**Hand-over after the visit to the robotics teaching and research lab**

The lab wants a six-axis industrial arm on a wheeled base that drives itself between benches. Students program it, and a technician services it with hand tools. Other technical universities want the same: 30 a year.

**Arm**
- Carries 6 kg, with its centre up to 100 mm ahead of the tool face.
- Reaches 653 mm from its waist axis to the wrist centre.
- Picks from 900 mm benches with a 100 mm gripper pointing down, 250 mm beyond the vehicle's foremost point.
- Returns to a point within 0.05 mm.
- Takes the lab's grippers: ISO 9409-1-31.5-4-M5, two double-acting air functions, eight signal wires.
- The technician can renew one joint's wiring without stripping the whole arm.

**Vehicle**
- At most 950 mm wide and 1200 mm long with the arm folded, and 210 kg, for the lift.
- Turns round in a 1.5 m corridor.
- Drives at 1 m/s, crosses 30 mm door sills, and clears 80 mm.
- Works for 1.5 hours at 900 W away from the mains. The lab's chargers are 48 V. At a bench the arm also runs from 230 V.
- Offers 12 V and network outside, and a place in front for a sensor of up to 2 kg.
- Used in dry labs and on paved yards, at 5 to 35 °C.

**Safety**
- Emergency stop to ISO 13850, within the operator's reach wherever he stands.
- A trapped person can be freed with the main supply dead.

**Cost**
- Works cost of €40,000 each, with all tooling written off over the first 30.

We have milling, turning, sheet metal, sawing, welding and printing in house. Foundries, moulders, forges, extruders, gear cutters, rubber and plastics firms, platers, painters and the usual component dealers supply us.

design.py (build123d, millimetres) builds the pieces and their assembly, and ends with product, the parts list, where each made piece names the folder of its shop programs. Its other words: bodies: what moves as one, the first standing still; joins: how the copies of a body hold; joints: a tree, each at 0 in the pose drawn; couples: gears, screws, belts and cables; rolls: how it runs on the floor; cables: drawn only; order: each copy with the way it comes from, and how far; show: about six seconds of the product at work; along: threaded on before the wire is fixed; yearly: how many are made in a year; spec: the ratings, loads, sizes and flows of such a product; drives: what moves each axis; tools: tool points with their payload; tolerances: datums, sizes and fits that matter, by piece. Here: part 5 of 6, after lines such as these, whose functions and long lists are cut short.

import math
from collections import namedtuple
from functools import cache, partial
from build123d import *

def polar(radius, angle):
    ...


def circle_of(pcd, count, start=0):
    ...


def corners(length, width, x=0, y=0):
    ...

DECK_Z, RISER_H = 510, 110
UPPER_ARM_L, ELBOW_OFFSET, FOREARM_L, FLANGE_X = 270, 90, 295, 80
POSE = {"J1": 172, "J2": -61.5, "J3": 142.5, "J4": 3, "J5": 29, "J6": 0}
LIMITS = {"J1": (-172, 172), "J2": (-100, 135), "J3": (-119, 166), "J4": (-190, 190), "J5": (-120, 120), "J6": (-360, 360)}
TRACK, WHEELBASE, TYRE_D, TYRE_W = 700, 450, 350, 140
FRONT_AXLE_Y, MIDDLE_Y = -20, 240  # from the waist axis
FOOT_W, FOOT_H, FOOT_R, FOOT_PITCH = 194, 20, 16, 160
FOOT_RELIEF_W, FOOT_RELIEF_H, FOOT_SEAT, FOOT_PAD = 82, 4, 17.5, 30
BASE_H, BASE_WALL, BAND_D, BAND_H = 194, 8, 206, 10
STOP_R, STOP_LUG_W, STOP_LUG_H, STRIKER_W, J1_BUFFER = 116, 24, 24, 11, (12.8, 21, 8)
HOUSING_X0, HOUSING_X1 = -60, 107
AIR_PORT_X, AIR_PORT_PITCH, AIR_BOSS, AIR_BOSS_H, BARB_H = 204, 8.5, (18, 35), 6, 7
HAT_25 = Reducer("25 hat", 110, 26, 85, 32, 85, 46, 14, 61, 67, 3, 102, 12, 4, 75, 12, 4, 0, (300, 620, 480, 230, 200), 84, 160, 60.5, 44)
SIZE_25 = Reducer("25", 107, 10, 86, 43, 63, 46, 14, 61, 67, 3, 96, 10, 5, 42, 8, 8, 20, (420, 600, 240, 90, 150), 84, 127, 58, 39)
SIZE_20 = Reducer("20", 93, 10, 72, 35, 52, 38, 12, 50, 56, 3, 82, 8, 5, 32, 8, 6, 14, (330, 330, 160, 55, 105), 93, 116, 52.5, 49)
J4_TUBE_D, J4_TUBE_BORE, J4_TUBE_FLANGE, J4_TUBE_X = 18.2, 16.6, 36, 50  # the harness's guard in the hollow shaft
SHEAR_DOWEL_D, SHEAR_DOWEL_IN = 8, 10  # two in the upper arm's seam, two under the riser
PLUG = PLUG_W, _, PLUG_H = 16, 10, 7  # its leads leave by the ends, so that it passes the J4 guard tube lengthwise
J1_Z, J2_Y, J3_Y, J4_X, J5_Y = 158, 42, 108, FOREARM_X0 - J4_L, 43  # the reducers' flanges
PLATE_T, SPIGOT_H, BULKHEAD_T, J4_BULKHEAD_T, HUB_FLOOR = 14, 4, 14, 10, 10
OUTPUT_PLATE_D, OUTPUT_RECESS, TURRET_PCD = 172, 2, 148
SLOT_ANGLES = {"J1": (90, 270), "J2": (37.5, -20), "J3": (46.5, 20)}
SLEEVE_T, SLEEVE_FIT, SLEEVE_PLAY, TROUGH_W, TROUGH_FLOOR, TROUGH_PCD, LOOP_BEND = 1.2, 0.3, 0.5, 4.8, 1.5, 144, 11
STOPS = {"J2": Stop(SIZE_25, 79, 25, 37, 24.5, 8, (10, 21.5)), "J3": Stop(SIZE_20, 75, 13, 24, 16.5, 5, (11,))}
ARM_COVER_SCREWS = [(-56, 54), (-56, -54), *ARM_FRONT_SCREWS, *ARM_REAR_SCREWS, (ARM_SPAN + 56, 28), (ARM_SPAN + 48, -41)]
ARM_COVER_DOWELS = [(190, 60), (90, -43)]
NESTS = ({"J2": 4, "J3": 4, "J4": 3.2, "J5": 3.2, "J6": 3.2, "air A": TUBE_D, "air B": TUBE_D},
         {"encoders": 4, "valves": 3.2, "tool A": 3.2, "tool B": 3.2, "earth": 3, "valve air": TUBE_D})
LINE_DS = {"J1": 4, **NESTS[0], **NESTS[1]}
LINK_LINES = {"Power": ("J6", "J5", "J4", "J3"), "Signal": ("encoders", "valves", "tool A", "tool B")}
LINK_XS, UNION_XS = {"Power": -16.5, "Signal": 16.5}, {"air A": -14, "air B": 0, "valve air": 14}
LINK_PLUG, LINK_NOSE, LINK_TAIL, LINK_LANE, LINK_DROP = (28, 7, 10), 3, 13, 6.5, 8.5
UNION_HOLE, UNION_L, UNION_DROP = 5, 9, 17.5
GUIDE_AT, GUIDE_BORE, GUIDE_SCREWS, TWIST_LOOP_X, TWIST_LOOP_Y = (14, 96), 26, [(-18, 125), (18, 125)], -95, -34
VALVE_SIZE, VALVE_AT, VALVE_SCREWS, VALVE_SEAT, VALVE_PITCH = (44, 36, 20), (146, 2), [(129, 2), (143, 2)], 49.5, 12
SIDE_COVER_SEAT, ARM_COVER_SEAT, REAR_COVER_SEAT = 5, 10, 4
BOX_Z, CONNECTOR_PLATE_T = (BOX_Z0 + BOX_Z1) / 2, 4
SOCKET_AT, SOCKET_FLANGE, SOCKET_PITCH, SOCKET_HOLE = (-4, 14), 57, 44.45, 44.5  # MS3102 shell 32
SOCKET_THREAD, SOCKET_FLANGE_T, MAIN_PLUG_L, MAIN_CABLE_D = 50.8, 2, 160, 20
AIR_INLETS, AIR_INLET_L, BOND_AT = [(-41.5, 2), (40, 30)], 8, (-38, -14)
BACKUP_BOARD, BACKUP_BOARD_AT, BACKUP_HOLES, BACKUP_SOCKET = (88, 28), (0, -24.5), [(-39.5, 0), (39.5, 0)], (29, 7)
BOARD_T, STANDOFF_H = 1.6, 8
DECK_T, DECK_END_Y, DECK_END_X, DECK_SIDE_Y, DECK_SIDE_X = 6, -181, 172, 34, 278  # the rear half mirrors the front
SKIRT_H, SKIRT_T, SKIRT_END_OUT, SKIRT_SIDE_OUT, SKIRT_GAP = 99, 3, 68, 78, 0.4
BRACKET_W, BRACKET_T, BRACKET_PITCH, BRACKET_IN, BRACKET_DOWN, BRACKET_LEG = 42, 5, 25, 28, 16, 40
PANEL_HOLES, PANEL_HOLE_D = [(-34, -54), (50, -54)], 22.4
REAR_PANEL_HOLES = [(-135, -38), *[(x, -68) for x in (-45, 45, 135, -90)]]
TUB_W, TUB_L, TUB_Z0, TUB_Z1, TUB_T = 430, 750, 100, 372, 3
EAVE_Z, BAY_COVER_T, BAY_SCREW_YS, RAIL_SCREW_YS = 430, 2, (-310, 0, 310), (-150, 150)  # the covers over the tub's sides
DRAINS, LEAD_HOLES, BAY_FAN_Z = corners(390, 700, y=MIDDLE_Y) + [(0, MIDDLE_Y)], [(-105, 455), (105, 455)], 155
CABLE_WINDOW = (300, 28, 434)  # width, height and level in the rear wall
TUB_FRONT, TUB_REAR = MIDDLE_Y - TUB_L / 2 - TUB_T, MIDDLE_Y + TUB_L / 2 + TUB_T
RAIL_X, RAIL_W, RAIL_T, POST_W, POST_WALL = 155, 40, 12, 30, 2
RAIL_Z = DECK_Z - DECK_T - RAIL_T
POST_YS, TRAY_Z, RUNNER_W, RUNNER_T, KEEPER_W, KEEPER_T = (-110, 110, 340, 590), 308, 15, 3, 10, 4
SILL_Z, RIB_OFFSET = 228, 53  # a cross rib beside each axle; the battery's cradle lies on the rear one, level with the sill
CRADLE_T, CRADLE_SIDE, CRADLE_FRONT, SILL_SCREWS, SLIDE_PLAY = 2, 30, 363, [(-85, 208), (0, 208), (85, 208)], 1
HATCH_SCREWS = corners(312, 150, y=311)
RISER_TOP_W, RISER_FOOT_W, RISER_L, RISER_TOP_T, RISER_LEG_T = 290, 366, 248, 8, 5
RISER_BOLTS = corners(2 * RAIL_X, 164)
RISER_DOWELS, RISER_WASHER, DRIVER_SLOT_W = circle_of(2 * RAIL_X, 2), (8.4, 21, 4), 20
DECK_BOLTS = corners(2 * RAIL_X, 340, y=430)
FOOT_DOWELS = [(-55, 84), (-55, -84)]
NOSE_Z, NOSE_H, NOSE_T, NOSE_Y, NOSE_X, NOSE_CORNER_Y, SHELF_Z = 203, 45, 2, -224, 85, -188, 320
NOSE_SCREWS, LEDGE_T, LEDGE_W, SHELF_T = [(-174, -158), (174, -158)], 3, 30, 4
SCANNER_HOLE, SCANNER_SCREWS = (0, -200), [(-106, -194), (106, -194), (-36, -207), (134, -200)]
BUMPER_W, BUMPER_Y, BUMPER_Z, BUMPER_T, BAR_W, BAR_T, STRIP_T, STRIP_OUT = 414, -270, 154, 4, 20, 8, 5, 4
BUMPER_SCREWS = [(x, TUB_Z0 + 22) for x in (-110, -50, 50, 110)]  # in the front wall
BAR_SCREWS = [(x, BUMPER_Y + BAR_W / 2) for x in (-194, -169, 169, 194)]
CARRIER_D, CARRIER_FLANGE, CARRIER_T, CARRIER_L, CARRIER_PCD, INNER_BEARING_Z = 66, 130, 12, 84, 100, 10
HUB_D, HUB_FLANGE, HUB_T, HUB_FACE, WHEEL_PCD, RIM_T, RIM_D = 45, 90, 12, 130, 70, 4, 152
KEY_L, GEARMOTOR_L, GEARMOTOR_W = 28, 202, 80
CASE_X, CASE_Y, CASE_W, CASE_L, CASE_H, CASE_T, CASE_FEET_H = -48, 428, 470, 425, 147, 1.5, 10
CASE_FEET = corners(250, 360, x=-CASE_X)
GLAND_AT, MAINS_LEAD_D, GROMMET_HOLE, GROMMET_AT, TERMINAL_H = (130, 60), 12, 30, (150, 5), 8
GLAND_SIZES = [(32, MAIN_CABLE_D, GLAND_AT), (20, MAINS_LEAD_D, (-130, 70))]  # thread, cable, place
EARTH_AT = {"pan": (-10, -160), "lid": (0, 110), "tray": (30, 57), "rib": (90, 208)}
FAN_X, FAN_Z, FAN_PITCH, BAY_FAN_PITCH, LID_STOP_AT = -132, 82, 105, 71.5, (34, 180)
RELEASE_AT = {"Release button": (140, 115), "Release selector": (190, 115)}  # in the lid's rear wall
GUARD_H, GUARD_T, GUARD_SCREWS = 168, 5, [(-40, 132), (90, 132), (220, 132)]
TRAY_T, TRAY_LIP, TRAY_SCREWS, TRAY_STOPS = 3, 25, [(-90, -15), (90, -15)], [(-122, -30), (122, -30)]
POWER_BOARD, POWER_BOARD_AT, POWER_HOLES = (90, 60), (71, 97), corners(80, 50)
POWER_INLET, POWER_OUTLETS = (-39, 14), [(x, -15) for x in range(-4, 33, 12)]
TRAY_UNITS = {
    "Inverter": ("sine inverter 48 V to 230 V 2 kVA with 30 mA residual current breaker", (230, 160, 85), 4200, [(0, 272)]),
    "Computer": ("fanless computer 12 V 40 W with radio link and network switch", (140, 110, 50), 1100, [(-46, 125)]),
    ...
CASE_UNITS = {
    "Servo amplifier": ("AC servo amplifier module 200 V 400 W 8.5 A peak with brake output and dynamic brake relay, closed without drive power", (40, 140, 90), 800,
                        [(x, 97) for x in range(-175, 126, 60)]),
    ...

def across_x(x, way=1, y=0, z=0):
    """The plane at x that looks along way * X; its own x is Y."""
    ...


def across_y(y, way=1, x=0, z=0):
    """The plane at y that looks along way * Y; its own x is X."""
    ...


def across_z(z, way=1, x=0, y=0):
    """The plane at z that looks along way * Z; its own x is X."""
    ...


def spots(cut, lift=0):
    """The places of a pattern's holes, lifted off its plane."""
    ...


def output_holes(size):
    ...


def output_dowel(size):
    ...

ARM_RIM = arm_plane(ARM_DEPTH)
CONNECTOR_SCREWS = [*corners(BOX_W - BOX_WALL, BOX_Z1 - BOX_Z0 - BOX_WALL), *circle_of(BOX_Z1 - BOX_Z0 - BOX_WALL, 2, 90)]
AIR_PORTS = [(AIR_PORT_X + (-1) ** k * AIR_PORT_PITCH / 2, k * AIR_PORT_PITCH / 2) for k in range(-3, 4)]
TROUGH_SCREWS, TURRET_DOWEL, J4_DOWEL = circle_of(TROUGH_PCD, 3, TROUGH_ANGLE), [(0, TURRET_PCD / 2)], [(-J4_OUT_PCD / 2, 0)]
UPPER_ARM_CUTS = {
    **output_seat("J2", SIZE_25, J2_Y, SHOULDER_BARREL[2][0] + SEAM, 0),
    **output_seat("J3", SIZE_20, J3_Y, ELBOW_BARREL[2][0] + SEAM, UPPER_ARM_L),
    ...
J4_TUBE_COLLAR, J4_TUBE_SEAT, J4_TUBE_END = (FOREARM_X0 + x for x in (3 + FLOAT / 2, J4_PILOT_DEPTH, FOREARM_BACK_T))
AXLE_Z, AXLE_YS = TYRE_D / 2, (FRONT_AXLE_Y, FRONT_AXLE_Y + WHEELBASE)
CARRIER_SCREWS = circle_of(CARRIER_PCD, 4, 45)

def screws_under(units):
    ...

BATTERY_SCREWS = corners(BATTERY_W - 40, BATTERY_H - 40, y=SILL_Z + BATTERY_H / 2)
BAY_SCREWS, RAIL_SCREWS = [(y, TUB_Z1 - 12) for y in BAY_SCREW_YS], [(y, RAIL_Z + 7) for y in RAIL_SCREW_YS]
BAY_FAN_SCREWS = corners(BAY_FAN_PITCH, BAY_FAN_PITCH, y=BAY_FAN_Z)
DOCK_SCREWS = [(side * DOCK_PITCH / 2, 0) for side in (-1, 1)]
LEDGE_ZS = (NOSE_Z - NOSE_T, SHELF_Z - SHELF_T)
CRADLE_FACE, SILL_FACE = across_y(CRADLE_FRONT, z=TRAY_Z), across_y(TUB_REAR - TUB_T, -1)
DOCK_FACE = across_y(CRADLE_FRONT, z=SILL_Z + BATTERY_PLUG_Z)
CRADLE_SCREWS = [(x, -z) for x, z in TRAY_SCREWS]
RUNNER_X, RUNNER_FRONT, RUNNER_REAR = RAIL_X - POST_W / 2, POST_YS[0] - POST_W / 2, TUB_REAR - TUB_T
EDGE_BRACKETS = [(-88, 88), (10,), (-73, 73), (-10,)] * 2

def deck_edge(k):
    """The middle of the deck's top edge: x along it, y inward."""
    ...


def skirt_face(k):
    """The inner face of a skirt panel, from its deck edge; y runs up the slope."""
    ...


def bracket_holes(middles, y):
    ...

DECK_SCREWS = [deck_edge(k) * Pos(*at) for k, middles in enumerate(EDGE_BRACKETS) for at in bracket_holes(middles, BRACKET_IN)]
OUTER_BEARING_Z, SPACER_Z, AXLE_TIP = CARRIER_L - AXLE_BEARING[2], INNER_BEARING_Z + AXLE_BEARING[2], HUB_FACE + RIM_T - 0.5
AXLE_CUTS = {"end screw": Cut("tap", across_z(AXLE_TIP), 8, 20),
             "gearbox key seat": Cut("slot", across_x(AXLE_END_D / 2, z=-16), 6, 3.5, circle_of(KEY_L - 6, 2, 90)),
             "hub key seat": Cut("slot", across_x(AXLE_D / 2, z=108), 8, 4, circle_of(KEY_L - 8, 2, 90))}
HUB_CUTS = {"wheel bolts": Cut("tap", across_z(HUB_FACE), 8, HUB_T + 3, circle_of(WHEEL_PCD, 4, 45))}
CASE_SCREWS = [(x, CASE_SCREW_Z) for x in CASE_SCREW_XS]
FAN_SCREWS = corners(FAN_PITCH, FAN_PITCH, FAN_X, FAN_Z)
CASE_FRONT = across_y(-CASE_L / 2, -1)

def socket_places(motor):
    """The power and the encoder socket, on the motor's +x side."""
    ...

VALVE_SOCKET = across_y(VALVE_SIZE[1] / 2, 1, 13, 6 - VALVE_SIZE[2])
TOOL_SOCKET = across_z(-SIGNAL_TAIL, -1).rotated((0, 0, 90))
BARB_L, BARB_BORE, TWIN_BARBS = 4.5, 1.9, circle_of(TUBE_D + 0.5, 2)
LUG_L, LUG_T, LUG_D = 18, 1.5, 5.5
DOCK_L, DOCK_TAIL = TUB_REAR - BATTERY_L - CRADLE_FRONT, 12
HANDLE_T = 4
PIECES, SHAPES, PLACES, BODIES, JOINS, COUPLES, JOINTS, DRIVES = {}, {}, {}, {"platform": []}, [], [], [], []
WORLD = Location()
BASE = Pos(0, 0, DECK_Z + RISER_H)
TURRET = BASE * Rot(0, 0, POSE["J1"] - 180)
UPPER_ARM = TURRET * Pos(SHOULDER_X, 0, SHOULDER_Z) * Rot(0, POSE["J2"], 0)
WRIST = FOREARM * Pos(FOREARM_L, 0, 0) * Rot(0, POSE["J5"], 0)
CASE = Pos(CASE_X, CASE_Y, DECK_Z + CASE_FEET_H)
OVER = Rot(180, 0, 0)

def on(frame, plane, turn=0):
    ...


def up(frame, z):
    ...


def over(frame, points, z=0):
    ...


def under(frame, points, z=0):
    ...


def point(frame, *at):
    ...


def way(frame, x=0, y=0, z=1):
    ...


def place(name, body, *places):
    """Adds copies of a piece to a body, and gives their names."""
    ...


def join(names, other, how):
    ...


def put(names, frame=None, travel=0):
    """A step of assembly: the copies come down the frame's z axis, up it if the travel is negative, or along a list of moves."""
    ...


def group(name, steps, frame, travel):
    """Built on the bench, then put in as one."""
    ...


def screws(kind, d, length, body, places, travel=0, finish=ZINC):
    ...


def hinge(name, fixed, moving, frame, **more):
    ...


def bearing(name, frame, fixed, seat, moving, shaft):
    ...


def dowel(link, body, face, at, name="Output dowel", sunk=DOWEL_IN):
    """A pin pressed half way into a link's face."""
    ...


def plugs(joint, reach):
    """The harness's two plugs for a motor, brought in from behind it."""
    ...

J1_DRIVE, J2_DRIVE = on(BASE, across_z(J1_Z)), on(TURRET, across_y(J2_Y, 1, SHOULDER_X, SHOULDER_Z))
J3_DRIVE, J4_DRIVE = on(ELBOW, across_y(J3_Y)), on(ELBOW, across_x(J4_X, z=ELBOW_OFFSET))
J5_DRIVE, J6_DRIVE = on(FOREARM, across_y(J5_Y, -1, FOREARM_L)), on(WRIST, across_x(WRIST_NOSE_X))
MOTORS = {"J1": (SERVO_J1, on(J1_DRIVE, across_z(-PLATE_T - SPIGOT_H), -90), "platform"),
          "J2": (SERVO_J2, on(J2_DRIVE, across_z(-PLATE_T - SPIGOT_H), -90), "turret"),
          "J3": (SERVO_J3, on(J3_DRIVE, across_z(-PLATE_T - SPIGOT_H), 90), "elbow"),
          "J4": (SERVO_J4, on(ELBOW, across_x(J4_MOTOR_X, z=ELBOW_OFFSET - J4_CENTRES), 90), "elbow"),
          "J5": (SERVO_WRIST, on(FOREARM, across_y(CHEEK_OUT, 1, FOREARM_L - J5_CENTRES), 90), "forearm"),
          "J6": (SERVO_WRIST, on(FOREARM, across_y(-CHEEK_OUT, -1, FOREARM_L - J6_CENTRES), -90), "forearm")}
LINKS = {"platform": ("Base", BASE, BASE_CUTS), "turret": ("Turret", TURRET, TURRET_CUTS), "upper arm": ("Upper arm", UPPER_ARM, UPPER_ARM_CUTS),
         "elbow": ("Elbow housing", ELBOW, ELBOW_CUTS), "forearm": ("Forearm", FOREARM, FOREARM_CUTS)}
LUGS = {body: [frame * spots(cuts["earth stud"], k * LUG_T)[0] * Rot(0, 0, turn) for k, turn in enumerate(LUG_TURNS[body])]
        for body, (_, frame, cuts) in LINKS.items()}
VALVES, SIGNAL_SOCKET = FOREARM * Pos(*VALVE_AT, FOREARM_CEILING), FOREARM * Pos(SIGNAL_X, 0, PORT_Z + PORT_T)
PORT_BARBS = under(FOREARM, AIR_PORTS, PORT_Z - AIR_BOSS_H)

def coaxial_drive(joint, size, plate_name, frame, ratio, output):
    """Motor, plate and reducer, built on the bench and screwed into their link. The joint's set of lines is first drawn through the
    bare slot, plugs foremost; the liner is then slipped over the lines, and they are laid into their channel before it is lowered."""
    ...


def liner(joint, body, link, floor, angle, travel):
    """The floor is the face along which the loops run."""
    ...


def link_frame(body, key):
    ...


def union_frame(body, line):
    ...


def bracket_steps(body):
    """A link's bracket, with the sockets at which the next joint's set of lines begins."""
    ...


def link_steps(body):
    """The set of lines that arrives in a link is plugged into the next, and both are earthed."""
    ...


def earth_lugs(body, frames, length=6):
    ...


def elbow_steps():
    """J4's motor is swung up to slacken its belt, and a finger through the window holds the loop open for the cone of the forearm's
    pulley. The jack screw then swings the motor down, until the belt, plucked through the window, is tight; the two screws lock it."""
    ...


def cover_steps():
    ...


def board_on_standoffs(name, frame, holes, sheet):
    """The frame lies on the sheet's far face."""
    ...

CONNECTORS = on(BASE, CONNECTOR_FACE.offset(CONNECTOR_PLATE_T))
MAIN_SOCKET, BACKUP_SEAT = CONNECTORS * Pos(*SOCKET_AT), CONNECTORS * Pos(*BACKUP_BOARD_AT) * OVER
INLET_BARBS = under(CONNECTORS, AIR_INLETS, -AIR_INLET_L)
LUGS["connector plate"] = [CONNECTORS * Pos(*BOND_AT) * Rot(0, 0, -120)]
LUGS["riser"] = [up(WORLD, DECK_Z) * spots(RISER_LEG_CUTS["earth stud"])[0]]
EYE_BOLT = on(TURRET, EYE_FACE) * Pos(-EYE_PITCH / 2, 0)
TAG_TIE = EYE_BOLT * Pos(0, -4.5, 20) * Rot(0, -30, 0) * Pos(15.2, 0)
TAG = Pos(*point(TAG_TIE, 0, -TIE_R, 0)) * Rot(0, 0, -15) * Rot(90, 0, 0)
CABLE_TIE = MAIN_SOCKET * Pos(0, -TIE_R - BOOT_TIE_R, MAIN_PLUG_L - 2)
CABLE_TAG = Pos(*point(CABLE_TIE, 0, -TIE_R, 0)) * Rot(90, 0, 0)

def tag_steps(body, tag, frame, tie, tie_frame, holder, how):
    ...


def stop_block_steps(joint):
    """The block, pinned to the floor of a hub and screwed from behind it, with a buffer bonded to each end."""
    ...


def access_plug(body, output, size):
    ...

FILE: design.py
def arm_steps():
    j1_out, j2_out = up(TURRET, J1_Z), on(UPPER_ARM, across_y(J2_Y))
    j3_out, rim_face = on(UPPER_ARM, across_y(J3_Y, z=UPPER_ARM_L)), on(UPPER_ARM, ARM_RIM)
    stop, plate = BASE * Pos(STOP_R, 0, BASE_H), up(j1_out, HAT_25.out_h)
    stop_bolt = screws("Thread lock cap screw", 8, 16, "platform", [stop])
    connectors = [put(place("Connector plate", "platform", up(CONNECTORS, -CONNECTOR_PLATE_T))),
                  *board_on_standoffs("Encoder backup board", BACKUP_SEAT, BACKUP_HOLES, "Connector plate-1"),
                  put(place("Main socket", "platform", MAIN_SOCKET), CONNECTORS, 30),
                  screws("Button screw", 4, 6, "platform", over(MAIN_SOCKET, corners(SOCKET_PITCH, SOCKET_PITCH), SOCKET_FLANGE_T)),
                  put(place("Air inlet", "platform", *over(CONNECTORS, AIR_INLETS)), CONNECTORS, 40),
                  put(place("Small hose barb", "platform", INLET_BARBS[0]) + place("Hose barb", "platform", INLET_BARBS[1]), CONNECTORS, -30)]
    return [put(place("Base", "platform", BASE)),
            *group("connector plate", connectors, CONNECTORS, 40), screws("Button screw", 4, 10, "platform", over(CONNECTORS, CONNECTOR_SCREWS)),
            *coaxial_drive("J1", HAT_25, "J1 motor plate", J1_DRIVE, 101, ("turret", j1_out)), plugs("J1", 100),
            *earth_lugs("platform", LUGS["platform"]),
            *group("J1 output plate", [put(place("J1 output plate", "turret", plate)),
                                       dowel("J1 output plate", "turret", plate * OVER, output_dowel(HAT_25)),
                                       dowel("J1 output plate", "turret", up(plate, HUB_FLOOR), TURRET_DOWEL)], BASE, 20),
            screws("Thread lock cap screw", HAT_25.out_screw, 20, "turret", over(plate, output_holes(HAT_25), HUB_FLOOR)),
            access_plug("turret", j1_out, HAT_25),
            liner("J1", "turret", "J1 output plate", up(plate, -OUTPUT_RECESS) * OVER, -SLOT_ANGLES["J1"][1], -30),
            stop_bolt, put(join(place("J1 stop buffer", "platform", stop), stop_bolt["put"][0], "press"), BASE, 30),
            put(place("Turret", "turret", TURRET), BASE, 50),
            screws("Cap screw", 6, 25, "turret", under(j1_out, circle_of(TURRET_PCD, 6), HAT_25.out_h - OUTPUT_RECESS), 240),
            put(place("Eye bolt", "turret", EYE_BOLT), EYE_BOLT, 30),
            *coaxial_drive("J2", SIZE_25, "Large motor plate", J2_DRIVE, -120, ("upper arm", j2_out)),
            plugs("J2", 100), *bracket_steps("turret"), *link_steps("turret"),
            *group("upper arm", [put(place("Upper arm", "upper arm", UPPER_ARM)), *stop_block_steps("J2"), *stop_block_steps("J3")], j2_out, 50),
            screws("Thread lock cap screw", 8, 20, "upper arm", over(j2_out, output_holes(SIZE_25), SIZE_25.out_h + HUB_FLOOR), 60),
            *group("elbow", elbow_steps(), j3_out, -50),
            screws("Thread lock cap screw", 6, 20, "upper arm", over(j3_out, output_holes(SIZE_20), SIZE_20.out_h + HUB_FLOOR), 60),
            access_plug("upper arm", j2_out, SIZE_25), access_plug("upper arm", j3_out, SIZE_20),
            *bracket_steps("upper arm"), *link_steps("upper arm"),
            *[liner(joint, "upper arm", "Upper arm", on(UPPER_ARM, UPPER_ARM_CUTS[f"{joint} harness slot"].plane), SLOT_ANGLES[joint][1], -60)
              for joint in STOPS],
            dowel("Upper arm", "upper arm", rim_face, ARM_COVER_DOWELS, "Shear dowel", SHEAR_DOWEL_IN),
            put(place("Upper arm cover", "upper arm", rim_face), rim_face, 30),
            screws("Thread lock cap screw", 6, 20, "upper arm", over(rim_face, ARM_COVER_SCREWS, ARM_COVER_SEAT), 40), *cover_steps()]


HUBS = {f"{end} {side} wheel": Plane((way_out * TUB_W / 2, y, AXLE_Z), x_dir=(0, way_out, 0), z_dir=(way_out, 0, 0)).location
        for end, y in zip(("front", "rear"), AXLE_YS) for side, way_out in (("right", 1), ("left", -1))}


def gearmotor_frame(hub):
    """Turned so that its socket looks toward the middle of the tub."""
    return hub * Rot(0, 0, math.copysign(90, hub.position.X * (hub.position.Y - MIDDLE_Y)))


def wheel_steps(number, wheel, frame):
    housing, axle = f"Bearing housing-{number}", f"Axle-{number}"
    middle = Pos(*point(frame, 0, 0, (TRACK - TUB_W) / 2)) * across_x(0).location
    keys = {name: on(frame, cut.plane.offset(-cut.depth)) for name, cut in AXLE_CUTS.items()}
    gearmotor = place("Wheel gearmotor", "platform", gearmotor_frame(frame)) + place("Wheel gearmotor output", wheel, frame)
    hinge(wheel, "platform", wheel, Pos(*point(frame, 0, 0, CARRIER_L / 2)) * across_x(0).location)
    DRIVES.append({"joint": wheel, "by": gearmotor, "rated": 45, "peak": 65, "speed": 430, "brake": True})
    hub = [put(place("Bearing housing", "platform", frame)),
           put(bearing("Axle bearing", up(frame, INNER_BEARING_Z), "platform", housing, wheel, axle), frame, -30),
           put(place("Axle", wheel, frame), frame, -150), put(place("Bearing spacer", wheel, frame), frame, 120),
           put(bearing("Axle bearing", up(frame, OUTER_BEARING_Z), "platform", housing, wheel, axle), frame, 70),
           put(place("Gearbox key", wheel, keys["gearbox key seat"]) + place("Hub key", wheel, keys["hub key seat"]), keys["hub key seat"], 10),
           put(place("Wheel hub", wheel, frame), frame, 60), put(place("Axle washer", wheel, up(frame, AXLE_TIP + 1)), frame, 10),
           screws("Thread lock cap screw", 8, 20, wheel, [up(frame, AXLE_TIP + 5)])]
    inward = -math.copysign(1, frame.position.X)
    return [put(gearmotor, WORLD, [(9 * inward, 0, 0), (0, 0, GEARMOTOR_W + 2), (95 * inward, 0, 0), (0, 0, 400)]),
            *group(f"{wheel} hub", hub[:-3], frame, 60),
            screws("Thread lock hexagon bolt", 8, 25, "platform", over(frame, CARRIER_SCREWS, CARRIER_T), 160), *hub[-3:],
            put(place("Rim", wheel, up(frame, (TRACK - TUB_W) / 2)) + place("Tyre", wheel, middle * Rot(0, 180, 0)), frame, 120),
            screws("Thread lock hexagon bolt", 8, 16, wheel, [frame * at for at in spots(HUB_CUTS["wheel bolts"], RIM_T)], 90)]


def clinch_nuts(d, face, holes, depth, sheet):
    return put(join(place(f"Clinch nut M{d}", "platform", *under(face, holes, -depth)), sheet, "press"), face, -10)


TRAY, HATCH = up(WORLD, TRAY_Z), across_y(TUB_REAR, -1).location
SIDES = [Pos(0, MIDDLE_Y) * Rot(0, 0, turn) for turn in (0, 180)]
RIBS = [across_y(y, -1).location for y in (AXLE_YS[0] - RIB_OFFSET, AXLE_YS[1] + RIB_OFFSET + TUB_T)]
# Earth studs: where the lug lies, and the sheet's thickness.
EARTHS = {"pan": (CASE * Pos(*EARTH_AT["pan"], CASE_T) * Rot(0, 0, 90), CASE_T),
          "lid": (on(CASE, CASE_FRONT) * Pos(*EARTH_AT["lid"], CASE_T - CASE_L) * Rot(0, 0, 180), CASE_T),
          "tray": (TRAY * Pos(*EARTH_AT["tray"], TRAY_T) * Rot(0, 0, 180), TRAY_T),
          "rib": (RIBS[1] * Pos(*EARTH_AT["rib"]) * OVER, TUB_T)}


def earth_steps(name, lift=0):
    frame, thickness = EARTHS[name]
    screw_step = screws("Button screw", 4, 10, "platform", [up(frame, -thickness) * OVER])
    parts = (screw_step["put"], place("Earth lug", "platform", frame), place("Earth nut", "platform", up(frame, LUG_T)))
    return [put(names, frame, [(0, 0, out), (0, -lift, 0)] if lift else out) for names, out in zip(parts, (-15, 15, 15))]


def frame_steps():
    """The tub and its load frame, MIG welded in a jig."""
    steps = [put(place("Tub", "platform", WORLD)), put(join(place("Cross rib", "platform", *RIBS), "Tub-1", "weld"), WORLD, 400),
             *[clinch_nuts(4, on(side, across_x(TUB_W / 2)), BAY_SCREWS, TUB_T, "Tub-1") for side in SIDES]]
    posts = join(place("Post", "platform", *[Pos(x, y, TUB_Z0 + TUB_T) for x in (-RAIL_X, RAIL_X) for y in POST_YS]), "Tub-1", "weld")
    heels = [Plane((side * RUNNER_X, y, TRAY_Z - RUNNER_T), x_dir=(-side, 0, 0), z_dir=(0, side, 0)).location
             for side, y in ((-1, RUNNER_REAR), (1, RUNNER_FRONT))]
    runners = place("Tray runner", "platform", *heels)
    keepers = place("Tray keeper", "platform", *[heel * Pos(RUNNER_T + KEEPER_W / 2, RUNNER_T + TRAY_T + SLIDE_PLAY + KEEPER_T / 2) for heel in heels])
    rails = place("Rail", "platform", *[Pos(x, MIDDLE_Y, RAIL_Z) for x in (-RAIL_X, RAIL_X)])
    front = across_y(TUB_FRONT + TUB_T, -1).location
    walls = join(place("Front wall", "platform", front) + place("Rear wall", "platform", HATCH), "Tub-1", "weld")
    ledges = join(place("Ledge", "platform", *[up(WORLD, z) for z in LEDGE_ZS]), walls[0], "weld")
    guide = join(place("Battery guide", "platform", WORLD), walls[1], "weld")
    for k in (0, 1):
        join(posts[4 * k:4 * k + 4] + [keepers[k]], runners[k], "weld")
        join(posts[4 * k:4 * k + 4] + walls, rails[k], "weld")
    return steps + [put(posts, WORLD, 400), put(runners, WORLD, 220), put(keepers, WORLD, 220),
                    put(rails, WORLD, 30), put(walls[:1], front, 30),
                    *group("rear wall", [put(walls[1:]), clinch_nuts(5, HATCH * Rot(0, 180, 0), HATCH_SCREWS, TUB_T, walls[1])], HATCH, -30),
                    put(guide, HATCH, 30), put(ledges, front, 30),
                    put(join(place("Wall grommet", "platform", *over(front, LEAD_HOLES)), walls[0], "snap"), front, -15),
                    *[clinch_nuts(5, up(WORLD, z), NOSE_SCREWS, LEDGE_T, ledge) for z, ledge in zip(LEDGE_ZS, ledges)],
                    *earth_steps("rib", 400),
                    put(join(place("Edge grommet", "platform", HATCH * Pos(0, CABLE_WINDOW[2])), walls[1], "snap"), HATCH, -15)]


def front_steps():
    floor, wall = up(WORLD, BUMPER_Z), across_y(TUB_FRONT, -1).location
    bumper = [put(place("Bumper plate", "platform", up(floor, -BUMPER_T))), put(place("Bumper bar", "platform", floor), WORLD, 20),
              screws("Button screw", 5, 12, "platform", under(floor, BAR_SCREWS, -BUMPER_T)),
              put(join(place("Bumper strip", "platform", up(floor, BAR_T)), "Bumper bar-1", "glue"), WORLD, 20)]
    steps = [*group("bumper", bumper, wall, 30), screws("Hexagon bolt", 8, 20, "platform", over(wall, BUMPER_SCREWS, BUMPER_T)),
             put(place("Bumper nut", "platform", *under(wall, BUMPER_SCREWS, -TUB_T)), WORLD, [(0, 20, 0), (0, 0, 400)])]
    for name, z, thickness in zip(("Nose", "Shelf"), LEDGE_ZS, (NOSE_T, SHELF_T)):
        steps += [put(place(name, "platform", up(WORLD, z)), WORLD, [(0, 0, 50), (0, -60, 0)]),
                  screws("Button screw", 5, 10, "platform", over(WORLD, NOSE_SCREWS, z + thickness))]
    return steps + [screws("Button screw", 4, 6, "platform", over(WORLD, SCANNER_SCREWS, SHELF_Z))]


def unit_steps(units, frame, thickness):
    names = [copy for name, (*_, places) in units.items() for copy in place(name, "platform", *over(frame, places, thickness))]
    return [put(names, frame, 160), screws("Button screw", 4, 8, "platform", under(frame, screws_under(units)))]


# What sits in the panels
FITTINGS = {1: ("Panel socket", "Data socket"), 7: ("Panel socket", "Data socket"),
            4: ("Stop button", "Main switch", "Charge socket", "Antenna", "Reset button")}


def fitting_places(k):
    return over(deck_edge(k) * skirt_face(k), {1: PANEL_HOLES, 4: REAR_PANEL_HOLES, 7: [(-x, y) for x, y in PANEL_HOLES]}[k], SKIRT_T)


def deck_steps():
    brackets = [copy for k, middles in enumerate(EDGE_BRACKETS)
                for copy in place("Side bracket" if k % 4 else "End bracket", "platform", *over(deck_edge(k), [(x, 0) for x in middles]))]
    steps = [put(place("Deck", "platform", up(WORLD, DECK_Z - DECK_T))), put(brackets, WORLD, -20), screws("Button screw", 4, 10, "platform", DECK_SCREWS),
             put(join(place("Deck grommet", "platform", CASE * Pos(*GROMMET_AT, -CASE_FEET_H - DECK_T)), "Deck-1", "snap"), WORLD, -15)]
    for k, middles in enumerate(EDGE_BRACKETS):
        face = deck_edge(k) * skirt_face(k)
        name = ("Front panel", "Front corner panel", "Side panel", "Rear corner panel", "Rear panel")[min(k, 8 - k)]
        steps += [put(place(name, "platform", up(face, SKIRT_T) * Rot(0, 180, 0) if k % 4 == 3 else face), face, 20),
                  screws("Button screw", 4, 8, "platform", over(face, bracket_holes(middles, -BRACKET_DOWN), SKIRT_T))]
        if k in FITTINGS:
            steps += [put([place(name, "platform", at)[0] for name, at in zip(FITTINGS[k], fitting_places(k))], face, 35),
                      put(place("Panel nut", "platform", *[up(at, -SKIRT_T) * OVER for at in fitting_places(k)]), face, -25)]
    return steps


def bay_steps():
    """The tray slides in from behind and is wired from above, before the deck goes on. The leads that leave it are plugged: for service
    they are pulled through the bay's sides, and the tray is drawn out to its stops."""
    tray = [put(place("Tray", "platform", TRAY)), *board_on_standoffs("Distribution board", TRAY * Pos(*POWER_BOARD_AT), POWER_HOLES, "Tray-1"),
            *earth_steps("tray"), *unit_steps(TRAY_UNITS, TRAY, TRAY_T)]
    dock, sheet = DOCK_FACE.location, "Battery cradle-1"
    cradle = [put(place("Battery cradle", "platform", WORLD)), clinch_nuts(4, dock, DOCK_SCREWS, CRADLE_T, sheet),
              clinch_nuts(5, CRADLE_FACE.location, CRADLE_SCREWS, CRADLE_T, sheet),
              clinch_nuts(5, SILL_FACE.location * Rot(0, 180, 0), SILL_SCREWS, CRADLE_T, sheet),
              put(place("Battery socket", "platform", dock), dock, 30), screws("Button screw", 4, 10, "platform", over(dock, DOCK_SCREWS, 4))]
    steps = [put(place("Bay fan", "platform", HATCH * Pos(0, BAY_FAN_Z, TUB_T) * OVER), WORLD, [(0, -40, 0), (0, 0, 150), (0, 200, 0)]),
             screws("Button screw", 4, 10, "platform", under(HATCH, BAY_FAN_SCREWS)),
             *group("cradle", cradle, WORLD, [(0, -5, 0), (0, 0, 35), (0, -125, 0), (0, 0, 300)]),
             screws("Button screw", 5, 10, "platform", under(HATCH, SILL_SCREWS)),
             *group("tray", tray, HATCH, -900), screws("Cap screw", 5, 12, "platform", over(CRADLE_FACE.location, CRADLE_SCREWS, TRAY_T), 300),
             screws("Thread lock cap screw", 4, 5, "platform", over(TRAY, TRAY_STOPS, TRAY_T), 220)]
    for side in SIDES:
        wall, rail = on(side, across_x(TUB_W / 2)), on(side, across_x(RAIL_X + RAIL_W / 2))
        steps += [put(place("Bay cover", "platform", side), wall, 40),
                  screws("Button screw", 4, 8, "platform", over(wall, BAY_SCREWS, BAY_COVER_T) + over(rail, RAIL_SCREWS, BAY_COVER_T))]
    return steps


def battery_steps():
    """The pack is bolted to its hatch, and plugs itself in as it slides home."""
    handle = HATCH * Pos(0, BATTERY_SCREWS[0][1], -TUB_T) * OVER
    cassette = [put(place("Battery", "platform", HATCH * Pos(0, SILL_Z))), put(place("Battery hatch", "platform", up(HATCH, -TUB_T)), HATCH, -20),
                put(place("Hatch handle", "platform", handle), HATCH, -20),
                screws("Thread lock hexagon bolt", 8, 20, "platform",
                       under(HATCH, BATTERY_SCREWS[:2], -TUB_T - HANDLE_T) + under(HATCH, BATTERY_SCREWS[2:], -TUB_T))]
    return [*group("battery", cassette, HATCH, -400), screws("Button screw", 5, 10, "platform", under(HATCH, HATCH_SCREWS, -TUB_T))]


LID_STOP = CASE * Pos(*LID_STOP_AT, CASE_H)
GLANDS = over(on(CASE, across_x(CASE_W / 2)), [at for *_, at in GLAND_SIZES])
RELEASES = dict(zip(RELEASE_AT, under(on(CASE, CASE_FRONT), RELEASE_AT.values(), -CASE_L)))


def controller_steps():
    front, back = on(CASE, CASE_FRONT), on(CASE * Rot(0, 0, 180), CASE_FRONT)
    pan = [put(place("Controller pan", "platform", CASE)), *[clinch_nuts(4, face, CASE_SCREWS, 2 * CASE_T, "Controller pan-1") for face in (front, back)],
           put(join(place("Grommet", "platform", CASE * Pos(*GROMMET_AT)), "Controller pan-1", "snap"), CASE, -10), *earth_steps("pan")]
    for (d, *_), at in zip(GLAND_SIZES, GLANDS):
        pan += [put(place(f"Cable gland M{d}", "platform", at), at, 20), put(place(f"Gland nut M{d}", "platform", up(at, -CASE_T) * OVER), at, -15)]
    pan += unit_steps(CASE_UNITS, CASE, CASE_T)
    lid = [put(place("Controller lid", "platform", CASE)), clinch_nuts(4, front, GUARD_SCREWS, CASE_T, "Controller lid-1"), *earth_steps("lid"),
           put(place("Fan", "platform", front * Pos(FAN_X, FAN_Z, -CASE_T)), front, -30), screws("Button screw", 4, 10, "platform", over(front, FAN_SCREWS)),
           put(place("Stop button", "platform", LID_STOP), CASE, 35), put(place("Panel nut", "platform", up(LID_STOP, -CASE_T) * OVER), CASE, -25),
           put([place(name, "platform", at)[0] for name, at in RELEASES.items()], back, 35),
           put(place("Panel nut", "platform", *[up(at, -CASE_T) * OVER for at in RELEASES.values()]), back, -25),
           put(place("Guard", "platform", front), front, 20), screws("Button screw", 4, 10, "platform", over(front, GUARD_SCREWS, GUARD_T))]
    return [put(place("Case foot", "platform", *over(CASE, CASE_FEET, -CASE_FEET_H)), WORLD, 20), *group("controller", pan, WORLD, 40),
            screws("Cap screw", 6, 20, "platform", over(CASE, CASE_FEET, CASE_T), 170), *group("controller lid", lid, WORLD, 160),
            *[screws("Button screw", 4, 8, "platform", over(face, CASE_SCREWS)) for face in (front, back)]]


def riser_steps():
    feet = corners(FOOT_PITCH, FOOT_PITCH)
    return [put(place("Riser top", "platform", up(BASE, -RISER_TOP_T))),
            put(join(place("Riser leg", "platform", *[on(WORLD, across_z(DECK_Z), turn) for turn in (0, 180)]), "Riser top-1", "weld"), WORLD, -20),
            put(join(place("Foot dowel", "platform", *over(BASE, FOOT_DOWELS, -RISER_TOP_T)), "Riser top-1", "press"), WORLD, 20),
            *group("arm", arm_steps(), WORLD, 30),
            screws("Thread lock hexagon bolt", 10, 60, "platform", under(BASE, feet, -RISER_TOP_T), finish="blackened steel"),
            *[put(place(name, "platform", *over(BASE, pair, z)), WORLD, [(0, 0, 40), (0, 3 * pair[0][1], 0)])
              for name, z in (("Foot washer", FOOT_SEAT), ("Foot nut", FOOT_SEAT + 2)) for pair in (feet[:2], feet[2:])]]


def mounting_steps():
    """The riser is dowelled and bolted to the rails through the deck. Rails, deck and feet are masked from the powder where they clamp."""
    dowels = [join(place("Shear dowel", "platform", Pos(*at, RAIL_Z + 3)), f"Rail-{1 + (at[0] > 0)}", "press")[0] for at in RISER_DOWELS]
    seat = DECK_Z + RISER_LEG_T
    return [put(dowels, WORLD, 30), *group("arm on its riser", riser_steps(), WORLD, 60),
            put(place("Riser washer", "platform", *over(WORLD, RISER_BOLTS[:2], seat)), WORLD, [(0, 0, 3), (0, 70, 0)]),
            put(place("Riser washer", "platform", *over(WORLD, RISER_BOLTS[2:], seat)), WORLD, [(0, 0, 3), (0, -70, 0)]),
            screws("Thread lock hexagon bolt", 8, 30, "platform", over(WORLD, RISER_BOLTS, seat + RISER_WASHER[2]), RISER_H + 30),
            *earth_lugs("platform", LUGS["connector plate"], 4), *earth_lugs("platform", LUGS["riser"])]


# Axis: fixed body, moving body, frame, rated and peak N m, degrees a second. The payload's centre lies within 100 mm of the flange.
# J1, J2 and J3 are zeroed at their stops. J4, J5 and J6 are limited by the controller, and zeroed with pins; at J4's true zero the
# lines, seen through the belt window, lie untwisted.
AXES = {"J1": ("platform", "turret", up(J1_DRIVE, 15), 87, 200, 260), "J2": ("turret", "upper arm", up(J2_DRIVE, 37), 105, 204, 240),
        "J3": ("upper arm", "elbow", up(J3_DRIVE, 30), 48, 107, 300), "J4": ("elbow", "forearm", up(J4_DRIVE, 20), 17, 40, 300),
        "J5": ("forearm", "wrist", on(WRIST, across_y(0)), 12, 33.6, 250), "J6": ("wrist", "flange", up(J6_DRIVE, 12), 5.4, 16, 480)}
for axis, (fixed, moving, frame, rated, peak, speed) in AXES.items():
    hinge(axis, fixed, moving, frame, range=[limit - POSE[axis] for limit in LIMITS[axis]])
    DRIVES.append({"joint": axis, "by": [f"{axis} motor stator-1", f"{axis} motor rotor-1"], "rated": rated, "peak": peak, "speed": speed,
                   "brake": True, **({"with": "J5"} if axis == "J6" else {})})

ORDER = [*frame_steps(), *front_steps(),
         *[step for number, hub in enumerate(HUBS.items(), 1) for step in wheel_steps(number, *hub)], *bay_steps(),
         *group("deck", deck_steps(), WORLD, 120), screws("Button screw", 8, 16, "platform", over(WORLD, DECK_BOLTS, DECK_Z)),
         *controller_steps(), *mounting_steps(), *battery_steps(), put(place("Main plug", "platform", MAIN_SOCKET), CONNECTORS, 30),
         *tag_steps("turret", "Tag", TAG, "Tag tie", TAG_TIE, "Eye bolt-1", "linked"),
         *tag_steps("platform", "Cable tag", CABLE_TAG, "Cable tie", CABLE_TIE, "Main plug-1", "tie")]


# ================================================================ cables
def cable(d, finish, *stretches):
    """A cable along the corners of its stretches, each corner rounded as widely as its legs allow. A point with a heading is no corner."""
    bodies, points, headings = zip(*[corner for stretch in stretches for corner in stretch])
    legs = [b - a for a, b in zip(points, points[1:])]
    turns = [0, *[math.tan(math.radians(a.get_angle(b)) / 2) * (fixed is None) + 1e-6 for a, b, fixed in zip(legs, legs[1:], headings[1:])], 0]
    radii = [min(leg.length / (a + b + 1e-6), 12 * d) for leg, a, b in zip(legs, turns, turns[1:])]
    through = [(bodies[0], points[0], legs[0])]
    for k in range(1, len(legs)):
        if headings[k] is not None:
            through = [known for known in through if (known[1] - points[k]).length > 0.5] + [(bodies[k], points[k], headings[k])]
            continue
        radius, come, go = min(radii[k - 1], radii[k]), legs[k - 1].normalized(), legs[k].normalized()
        apex = [(points[k] + (go - come).normalized() * radius * (math.hypot(1, turns[k]) - 1), come + go)] if turns[k] > 0.6 else []
        for at, leg in ((points[k] - come * radius * turns[k], come), *apex, (points[k] + go * radius * turns[k], go)):
            if min((at - through[-1][1]).length, (at - points[-1]).length) > 0.5:
                through.append((bodies[k], at, leg))
    through.append((bodies[-1], points[-1], legs[-1]))
    return {"d": d, "finish": finish, "through": [[body, list(at), list(leg.normalized())] for body, at, leg in through]}


def run(body, frame, *points):
    return [(body, Vector(point(frame, *at)), None) for at in points]


def within(body, points):
    return run(body, LINKS[body][1], *points)


outside, in_case = partial(run, "platform", WORLD), partial(run, "platform", CASE)
POWER, ENCODER = range(2)  # a motor's sockets
STUB = 3.3  # diameters from a line's end to its first corner
# Loops round the reducers: size, frame, the two bodies, and the way in which the joint turns the leaving slot.
LOOPS = {"J1": (HAT_25, J1_DRIVE, "platform", "turret", 1), "J2": (SIZE_25, J2_DRIVE, "turret", "upper arm", 1),
         "J3": (SIZE_20, J3_DRIVE, "elbow", "upper arm", -1)}

def loop(joint, line):
    """A line's rolling loop. The two nests come up through one slot, run opposite ways round the reducer, turn back in a bight and
    leave by the other slot. A bight rolls half as far as the joint turns, so that each line keeps its own length all through the range.
    The leads roll on 7.5 diameters or more. The tubes, which may bend to R 10, roll inside them on R 18 or more, and spring them apart."""
    size, frame, near, far, sense = LOOPS[joint]
    side, onward, radius = 1 if line in NESTS[0] else -1, 1 if near == AXES[joint][0] else -1, size.cable_r
    nest = [name for name in NESTS[side < 0] if name in LAID[joint]]
    widths = [LINE_DS[name] + 0.1 for name in nest]
    across = sum(widths[:nest.index(line)]) + LINE_DS[line] / 2 + 0.1  # from the nest's outer edge
    low, high = TROUGH_FLOOR - size.well, size.out_h - OUTPUT_RECESS
    least, most = LIMITS[joint]
    entry, turn = sum(widths) + LOOP_BEND + 0.2, side * sense * radius * math.radians(POSE[joint] - (least + most) / 2)
    bight = entry + (turn + radius * math.radians(most - least) / 2) / 2 + 2

    def bend(along, z, r, *angles):  # unrolled: along the ring, height, heading
        return [(along + polar(r, a)[0], z + polar(r, a)[1], a + math.copysign(90, angles[1] - angles[0])) for a in angles]

    def level(start, end, z):
        steps = math.ceil(abs(end - start) / 30)
        return [(start + (end - start) * k / steps, z, 180 * (end < start)) for k in range(1, steps)]

    def wrapped(body, along, z, heading=None):
        at = frame * Rot(0, 0, SLOT_ANGLES[joint][0] + side * math.degrees(along / radius))
        return body, Vector(point(at, radius, 0, z)), None if heading is None else Vector(way(at, 0, *polar(onward, 90 + side * (heading - 90))))

    foot, lead = entry - LOOP_BEND - across, LOOP_BEND + STUB * LINE_DS[line]
    out = [(foot, low - lead), *bend(entry, low - LOOP_BEND, LOOP_BEND + across, 180, 135, 90), *level(entry, bight, low + across),
           *bend(bight, (low + high) / 2, (high - low) / 2 - across, -90, -45, 0)]
    back = [*bend(bight, (low + high) / 2, (high - low) / 2 - across, 45, 90), *level(bight, turn + entry, high - across),
            *bend(turn + entry, high + LOOP_BEND, LOOP_BEND + across, 270, 225, 180), (turn + foot, high + lead)]
    return ([wrapped(near, *at) for at in out] + [wrapped(far, *at) for at in back])[::onward]


def twist_loop(line):
    """J4's lines run back into the rear cover, turn there, and go forward through eye and guard tube. Nothing grips them between the
    elbow's bracket and their ends in the forearm, so that the twist spreads over that whole length."""
    u, v = polar(5.4, 90 - 360 * J4_SEATS.index(line) / len(J4_SEATS)) if line in J4_SEATS else (0, 0)
    (eye_y, level), leg_y, turn_x = GUIDE_AT, TWIST_LOOP_Y - u, TWIST_LOOP_X - u
    return (within("elbow", [(HOUSING_X0 + 15, leg_y, level + v), (turn_x, leg_y, level + v), (turn_x, eye_y + u, level + v),
                             (HOUSING_X0 + 20, eye_y + u, level + v), (J4_TUBE_X - 20, u, ELBOW_OFFSET + v)])
            + within("forearm", [(J4_TUBE_END - 5, u, v)]))


def lead_end(line, body, frame, at, heading):
    """Where a line leaves a plug, lug or barb, and its first corner."""
    return run(body, frame, at, Vector(at) + Vector(heading) * STUB * LINE_DS[line])


def plug_end(line, body, frame, side, shift=0):
    return lead_end(line, body, frame, (side * PLUG_W / 2, shift, PLUG_H / 2), (side, 0, 0))


def plug(joint, lane, side, shift=0):
    """A lead's end in a motor's power or encoder plug."""
    motor, frame, body = MOTORS[joint]
    return plug_end("encoders" if lane == ENCODER else joint, body, on(frame, socket_places(motor)[lane]), side, shift)


def main_socket(line):
    return lead_end(line, "platform", MAIN_SOCKET, (*polar(15, 360 * CONTACTS.index(line) / len(CONTACTS)), -18), (0, 0, -1))


def on_barb(line, body, frame):
    twin = dict(zip(("air A", "air B"), TWIN_BARBS))
    return lead_end(line, body, frame, (*twin[line], BARB_H - 1) if line in twin else (0, 0, BARB_H - 3), (0, 0, 1))


def lug(name, number=0):
    return lead_end("earth", name if name in LINKS else "platform", LUGS[name][number], (LUG_L, 0, LUG_D / 2 + 0.5), (1, 0, 0))


def at_bracket(body, line, side):
    """A line's end at a link's bracket; it arrives on side 1, and leaves on side -1."""
    if line == "earth":
        return lug(body, side < 0)
    if line in UNION_XS:
        return lead_end(line, body, union_frame(body, line), (0, 0, side * (UNION_L - 3)), (0, 0, side))
    key = next(key for key, lines in LINK_LINES.items() if line in lines)
    at = ((LINK_LINES[key].index(line) - 1.5) * LINK_LANE, 0, LINK_NOSE + LINK_PLUG[2] if side > 0 else -LINK_TAIL)
    return lead_end(line, body, link_frame(body, key), at, (0, 0, side))


def first_end(joint, line):
    if joint != "J1":
        return plug("J4", ENCODER, 1) if (joint, line) == ("J4", "encoders") else at_bracket(AXES[joint][0], line, -1)
    if line in UNION_XS:
        return on_barb(line, "platform", INLET_BARBS[line != "valve air"])
    return plug("J1", ENCODER, -1) if line == "encoders" else main_socket(line)


def last_end(joint, line):
    body, motor = AXES[joint][1], {"J1": "J2", "J3": "J3", "J4": "J6"}.get(joint)
    if motor and line in (motor, "encoders"):
        return plug(motor, ENCODER if line == "encoders" else POWER, -1)
    if joint != "J4":
        return at_bracket(body, line, 1)
    tool = on(SIGNAL_SOCKET, TOOL_SOCKET)
    return {"J5": plug("J5", POWER, 1), "earth": lug(body), "valves": plug_end(line, body, on(VALVES, VALVE_SOCKET), -1),
            "tool A": plug_end(line, body, tool, 1, -2), "tool B": plug_end(line, body, tool, 1, 2),
            "valve air": lead_end(line, body, VALVES, (-15, -VALVE_AT[1], -VALVE_SIZE[2]), (0, 0, -1))}.get(line) or on_barb(line, body, PORT_BARBS[0])


def harness_line(line, *stretches):
    finish = ORANGE if line in MOTORS else TUBE if line in UNION_XS else {"encoders": GREEN, "earth": GREEN_YELLOW}.get(line, GREY)
    return wire(LINE_DS[line], finish, *stretches)


def joint_line(joint, line):
    """One line of a joint's set, from end to end."""
    (near, far, *_), (before, after) = AXES[joint], LAID[joint][line]
    moving = loop(joint, line) if joint in LOOPS else twist_loop(line)
    return harness_line(line, first_end(joint, line), within(near, before), moving, within(far, after), last_end(joint, line))


def valve_tube(k):
    outlet = (VALVE_SIZE[0] / 2, (k - 3.5) * VALVE_PITCH / 2, 3 - VALVE_SIZE[2])
    return harness_line("valve air", lead_end("valve air", "forearm", VALVES, outlet, (0.5, 0, 0)), on_barb("valve air", "forearm", PORT_BARBS[k]))


def terminal(name, x, rise=0, copy=0, y=0):
    """A place on an electrical unit's terminal strip, and the corner above it."""
    frame, (_, size, _, places) = (up(TRAY, TRAY_T), TRAY_UNITS[name]) if name in TRAY_UNITS else (up(CASE, CASE_T), CASE_UNITS[name])
    return run("platform", frame * Pos(*places[copy], size[2]), (x, y, 0), (x, y, rise))


def board_socket(at, rise):
    return run("platform", TRAY * Pos(*POWER_BOARD_AT, STANDOFF_H + BOARD_T), (*at, 0), (*at, rise))


def fitting(edge, number, reach, x=0):
    return run("platform", fitting_places(edge)[number], (x, 0, -22), (x, 0, -22 - reach))


def grommet(x, y, below, above):
    return run("platform", CASE * Pos(*GROMMET_AT), (x, y, -below), (x, y, -CASE_FEET_H), (x, y, above))


def earth(name, reach):
    return run("platform", up(EARTHS[name][0], LUG_D / 2 + 0.5), (LUG_L, 0, 0), (LUG_L + reach, 0, 0))


def release(name, x, y, reach):
    return run("platform", RELEASES[f"Release {name}"], (x, y, -22), (x, y, -22 - reach))


def inverter_post(x, reach):
    """On the inverter's front, low enough to pass the hatch."""
    _, (_, width, height), _, (at,) = TRAY_UNITS["Inverter"]
    return run("platform", TRAY * Pos(*at, height - 12), (x, -width / 2, 0), (x, -width / 2 - reach, 0))


def through_wall(hole, shift):
    x, z = LEAD_HOLES[hole]
    return outside(*[(x, TUB_FRONT + y, z + shift) for y in (22, 2, -20)])


def wire(d, finish, start, *more):
    """From one terminal, through any further corners, down to another."""
    return cable(d, finish, start, *more[:-1], more[-1][::-1])


RUBBER, GREEN_YELLOW = "black rubber", "#9acd32 plastic"
RED, ORANGE, GREY, GREEN, YELLOW, TUBE = (f"{colour} plastic" for colour in ("red", "orange", "grey", "green", "yellow", "blue"))
CONTACTS = ("encoders", "valves", "tool A", "tool B", "earth", "J6", "J5", "J4", "J3", "J2", "J1")  # round the main socket
J4_SEATS = ("tool A", "tool B", "valves", "encoders", "earth", "J6", "air A", "J5", "air B")  # round the valves' tube, from the top
# Each joint's set of lines, with the corners by which each is laid in the link before the joint and in the one after it
LAID = {
    "J1": {"J2": ([(-74, -87, 31)], [(28, -26, 339)]),
           "J3": ([(-62, -80, 17)], [(19, -48, 239), (59, -12, 275)]),
           "J4": ([(86, -87, 13), (-13, 108, 69)], [(12, -28, 221), (51, -32, 279)]),
           "J5": ([(40, -97, 35), (31, 108, 103), (-10, 75, 95)], [(10, -35, 222), (35, 4, 274)]),
           "J6": ([(-67, -60, 46)], [(48, 1, 312)]),
           "air A": ([(23, 34, -28), (-2, 91, 74)], [(8, -51, 235), (74, 23, 310), (51, -98, 300)]),
           "air B": ([(71, 0, 60), (39, 3, -31)], [(1, -35, 232), (57, 0, 278), (64, -103, 298)]),
           "encoders": ([(-95, 23, 47), (74, 55, -11)], [(18, -18, 307)]),
           "valves": ([(-7, 118, -4), (-9, 20, 96)], [(38, 37, 250)]),
           "tool A": ([(71, 7, 14), (8, 108, 58)], [(-7, -46, 249), (53, -15, 272)]),
           "tool B": ([(23, 25, -54)], [(9, -23, 312), (88, -39, 284)]),
           "earth": ([(62, -89, 54), (35, 119, 65)], [(-12, -28, 222), (50, -30, 315)]),
           "valve air": ([(16, 26, 1), (6, 108, 48)], [(37, -7, 322), (94, -83, 287)])},
    "J2": {"J3": ([(110, -142, 373), (111, -101, 325)], [(35, 128, 3)]),
           "J4": ([(106, -157, 358)], [(-19, 109, 46)]),
           "J5": ([(128, -112, 347)], [(38, 127, -41)]),
           "J6": ([(121, -121, 382), (105, -16, 307)], [(92, 124, -38), (63, 115, 15), (29, 117, 45), (-10, 137, 96)]),
           "air A": ([(121, -139, 385)], [(23, 107, -2)]),
           "air B": ([(113, -106, 424)], [(50, 121, -13)]),
           "encoders": ([(108, -113, 365)], [(34, 128, 37)]),
           "valves": ([(121, -139, 356)], [(28, 108, -5)]),
           "tool A": ([(139, -93, 364), (122, -66, 311)], [(56, 121, -6)]),
           "tool B": ([(128, -92, 351), (128, -66, 305)], [(59, 122, -9)]),
           "earth": ([(98, -42, 301), (105, -14, 325)], [(4, 102, 10), (52, 111, 27)]),
           "valve air": ([(125, -85, 415)], [(51, 118, -5)])},
    "J3": {"J3": ([(47, 176, 250)], [(-22, -15, -63), (42, -33, -47)]),
           "J4": ([(47, 176, 261)], [(10, 31, -30), (-18, -8, -53)]),
           "J5": ([(46, 179, 268)], [(-18, -30, -48)]),
           "J6": ([(17, 174, 262)], [(21, 22, -53)]),
           "air A": ([(45, 183, 270)], [(-11, -15, -40)]),
           "air B": ([(51, 185, 275)], [(12, -20, -41)]),
           "encoders": ([(15, 141, 187), (-38, 183, 228)], [(31, 2, -23)]),
           "valves": ([(6, 168, 266)], [(56, 13, -30)]),
           "tool A": ([(42, 177, 289)], [(47, 15, -40)]),
           "tool B": ([(54, 190, 284)], [(20, 29, -15), (36, -20, -46)]),
           "earth": ([(52, 138, 125), (54, 149, 133), (24, 164, 285)], [(44, -24, -19)]),
           "valve air": ([(32, 159, 220), (16, 184, 275)], [(15, -28, -44)])},
    "J4": {"J5": ([(-21, 3, 132), (-68, 43, 114)], [(127, -3, 2), (138, -2, -24)]),
           "J6": ([(22, -30, 127), (-98, 3, 94), (-52, -3, 71)], [(132, 3, -11)]),
           "air A": ([(52, -23, 90)], [(139, -7, -6), (132, -39, 33), (188, -38, 22)]),
           "air B": ([(43, -2, 145)], [(131, -2, 9), (145, -29, 29)]),
           "encoders": ([(23, -58, 52), (-15, -16, 153), (-48, -3, 77)], [(131, 8, -4)]),
           "valves": ([(13, -26, 110), (-31, -9, 69)], [(141, 8, 2), (83, 78, 31)]),
           "tool A": ([(45, 26, 189)], [(126, 4, 7), (147, 37, 34)]),
           "tool B": ([(23, -21, 109), (-29, -30, 97)], [(124, 6, 5), (152, 40, 31)]),
           "earth": ([(-77, -28, 28), (-8, -14, 8)], [(125, 6, -7), (152, 7, -45)]),
           "valve air": ([(38, -44, 154), (22, 0, 110)], [(120, 0, 2)])},
}
HARNESS = [
    *[joint_line(joint, line) for joint, lines in LAID.items() for line in lines],
    *[valve_tube(k) for k in range(1, len(AIR_PORTS))],
    harness_line("J1", main_socket("J1"), within("platform", [(78, 55, 36), (81, -27, -3), (75, -22, 114)]), plug("J1", POWER, 1)),
    harness_line("encoders", main_socket("encoders"), within("platform", [(46, -34, 110), (149, -50, 78)]), plug("J1", ENCODER, 1, 1.5)),
    harness_line("earth", lead_end("earth", "platform", MAIN_SOCKET, (0, 0, -18), (0, 0, -1)),
                 within("platform", [(45, -58, 90), (49, 12, 70), (84, -30, 111)]), lug("platform")),
    harness_line("encoders", plug("J2", ENCODER, 1), within("turret", [(150, -123, 272)]), at_bracket("turret", "encoders", 1)),
    harness_line("encoders", plug("J3", ENCODER, 1), within("elbow", [(-41, -68, -67)]), at_bracket("elbow", "encoders", 1)),
    harness_line("encoders", at_bracket("elbow", "encoders", -1), within("elbow", [(-45, -61, 39), (-8, 55, 22)]), plug("J4", ENCODER, -1)),
    harness_line("J4", at_bracket("elbow", "J4", -1), within("elbow", [(-14, -40, 41)]), plug("J4", POWER, 1)),
    harness_line("encoders", plug("J6", ENCODER, 1), within("forearm", [(176, -11, -29)]), plug("J5", ENCODER, 1)),
    wire(2, RED, run("platform", up(BACKUP_SEAT, STANDOFF_H), (*BACKUP_SOCKET, BOARD_T), (*BACKUP_SOCKET, 40)),
         within("platform", [(124, 16, 108), (86, 49, 85)]), plug("J1", ENCODER, 1, -2)),
]


def battery_post(x, reach):
    return run("platform", DOCK_FACE.location, (x, 0, -DOCK_TAIL), (x, 0, -DOCK_TAIL - reach))


def wheel_lead(wheel):
    frame = HUBS[wheel]
    side, rear = math.copysign(1, frame.position.X), frame.position.Y > MIDDLE_Y
    way_down = [(195, -70, 396), (195, -70, 260), (195, 230, 260), (53, 230, AXLE_Z)] if rear else [(160, -60, 378), (160, 50, 255), (53, 90, AXLE_Z)]
    return wire(9, ORANGE, terminal("Wheel driver", side * (42 - 12 * rear), 32 + 18 * rear, side > 0),
                outside(*[(side * x, y, z) for x, y, z in way_down]), run("platform", gearmotor_frame(frame), (0, GEARMOTOR_W / 2 + 8, -162)))


# At 48 V each pole has a core of its own: 8 mm is 16 mm2, and 5 mm is 6 mm2.
TRAY_WIRING = [  # it stays on the tray, and passes the hatch with it
    wire(8, RED, terminal("Fuse block", -72, 48), terminal("Contactor", -19, 30)),
    wire(8, RED, terminal("Contactor", -6, 22), terminal("Contactor", -12, 28, 1)),
    wire(8, RED, terminal("Contactor", 2, 30, 1), terminal("Fuse block", 10, 48)),
    wire(8, RED, terminal("Fuse block", 36, 24), outside((5, 123, 382)), inverter_post(5, 25)),
    wire(8, RUBBER, terminal("Fuse block", 46, 25), outside((4, 94, 392)), inverter_post(20, 43)),
    *[wire(5, finish, terminal("Fuse block", x, 32), terminal("Wheel driver", to, 32, copy))
      for finish, x, to, copy in ((RED, -30, -8, 0), (RUBBER, -22, 0, 0), (RED, 56, -16, 1), (RUBBER, 63, -8, 1))],
    wire(5, RED, terminal("Fuse block", 69, 52, y=-4), terminal("Converter", -37, 57)),
    wire(5, RUBBER, terminal("Fuse block", 74, 42, y=3), terminal("Converter", -29, 41)),
    wire(5, RED, terminal("Converter", -15, 22), board_socket(POWER_INLET, 45)),
    wire(4, RED, board_socket(POWER_OUTLETS[0], 60), terminal("Computer", 62, 20)),
    wire(4, RED, board_socket(POWER_OUTLETS[1], 78), terminal("Safety relay", 10, 18)),
    wire(4, GREY, terminal("Computer", -15, 13), terminal("Wheel driver", 14, 18)),
    wire(4, GREY, terminal("Wheel driver", 42, 16), terminal("Wheel driver", -42, 16, 1)),
    wire(4, YELLOW, terminal("Safety relay", -36, 21), terminal("Contactor", 18, 35, y=-6)),
    wire(4, YELLOW, terminal("Safety relay", -42, 14), terminal("Contactor", 16, 28, 1)),
    wire(4, YELLOW, terminal("Safety relay", -14, 18), terminal("Wheel driver", 4, 52, 1)),
    wire(4, YELLOW, terminal("Wheel driver", -34, 24, 1), terminal("Wheel driver", 34, 24)),
    wire(3, RED, terminal("Wheel driver", -26, 32, 1), terminal("Wheel driver", 26, 32)),
    wire(4, YELLOW, terminal("Safety relay", 2, 18), terminal("Stop receiver", -5, 55)),
    wire(3.5, GREEN_YELLOW, inverter_post(108, 42), outside((98, 77, 360)), earth("tray", 65)),
]
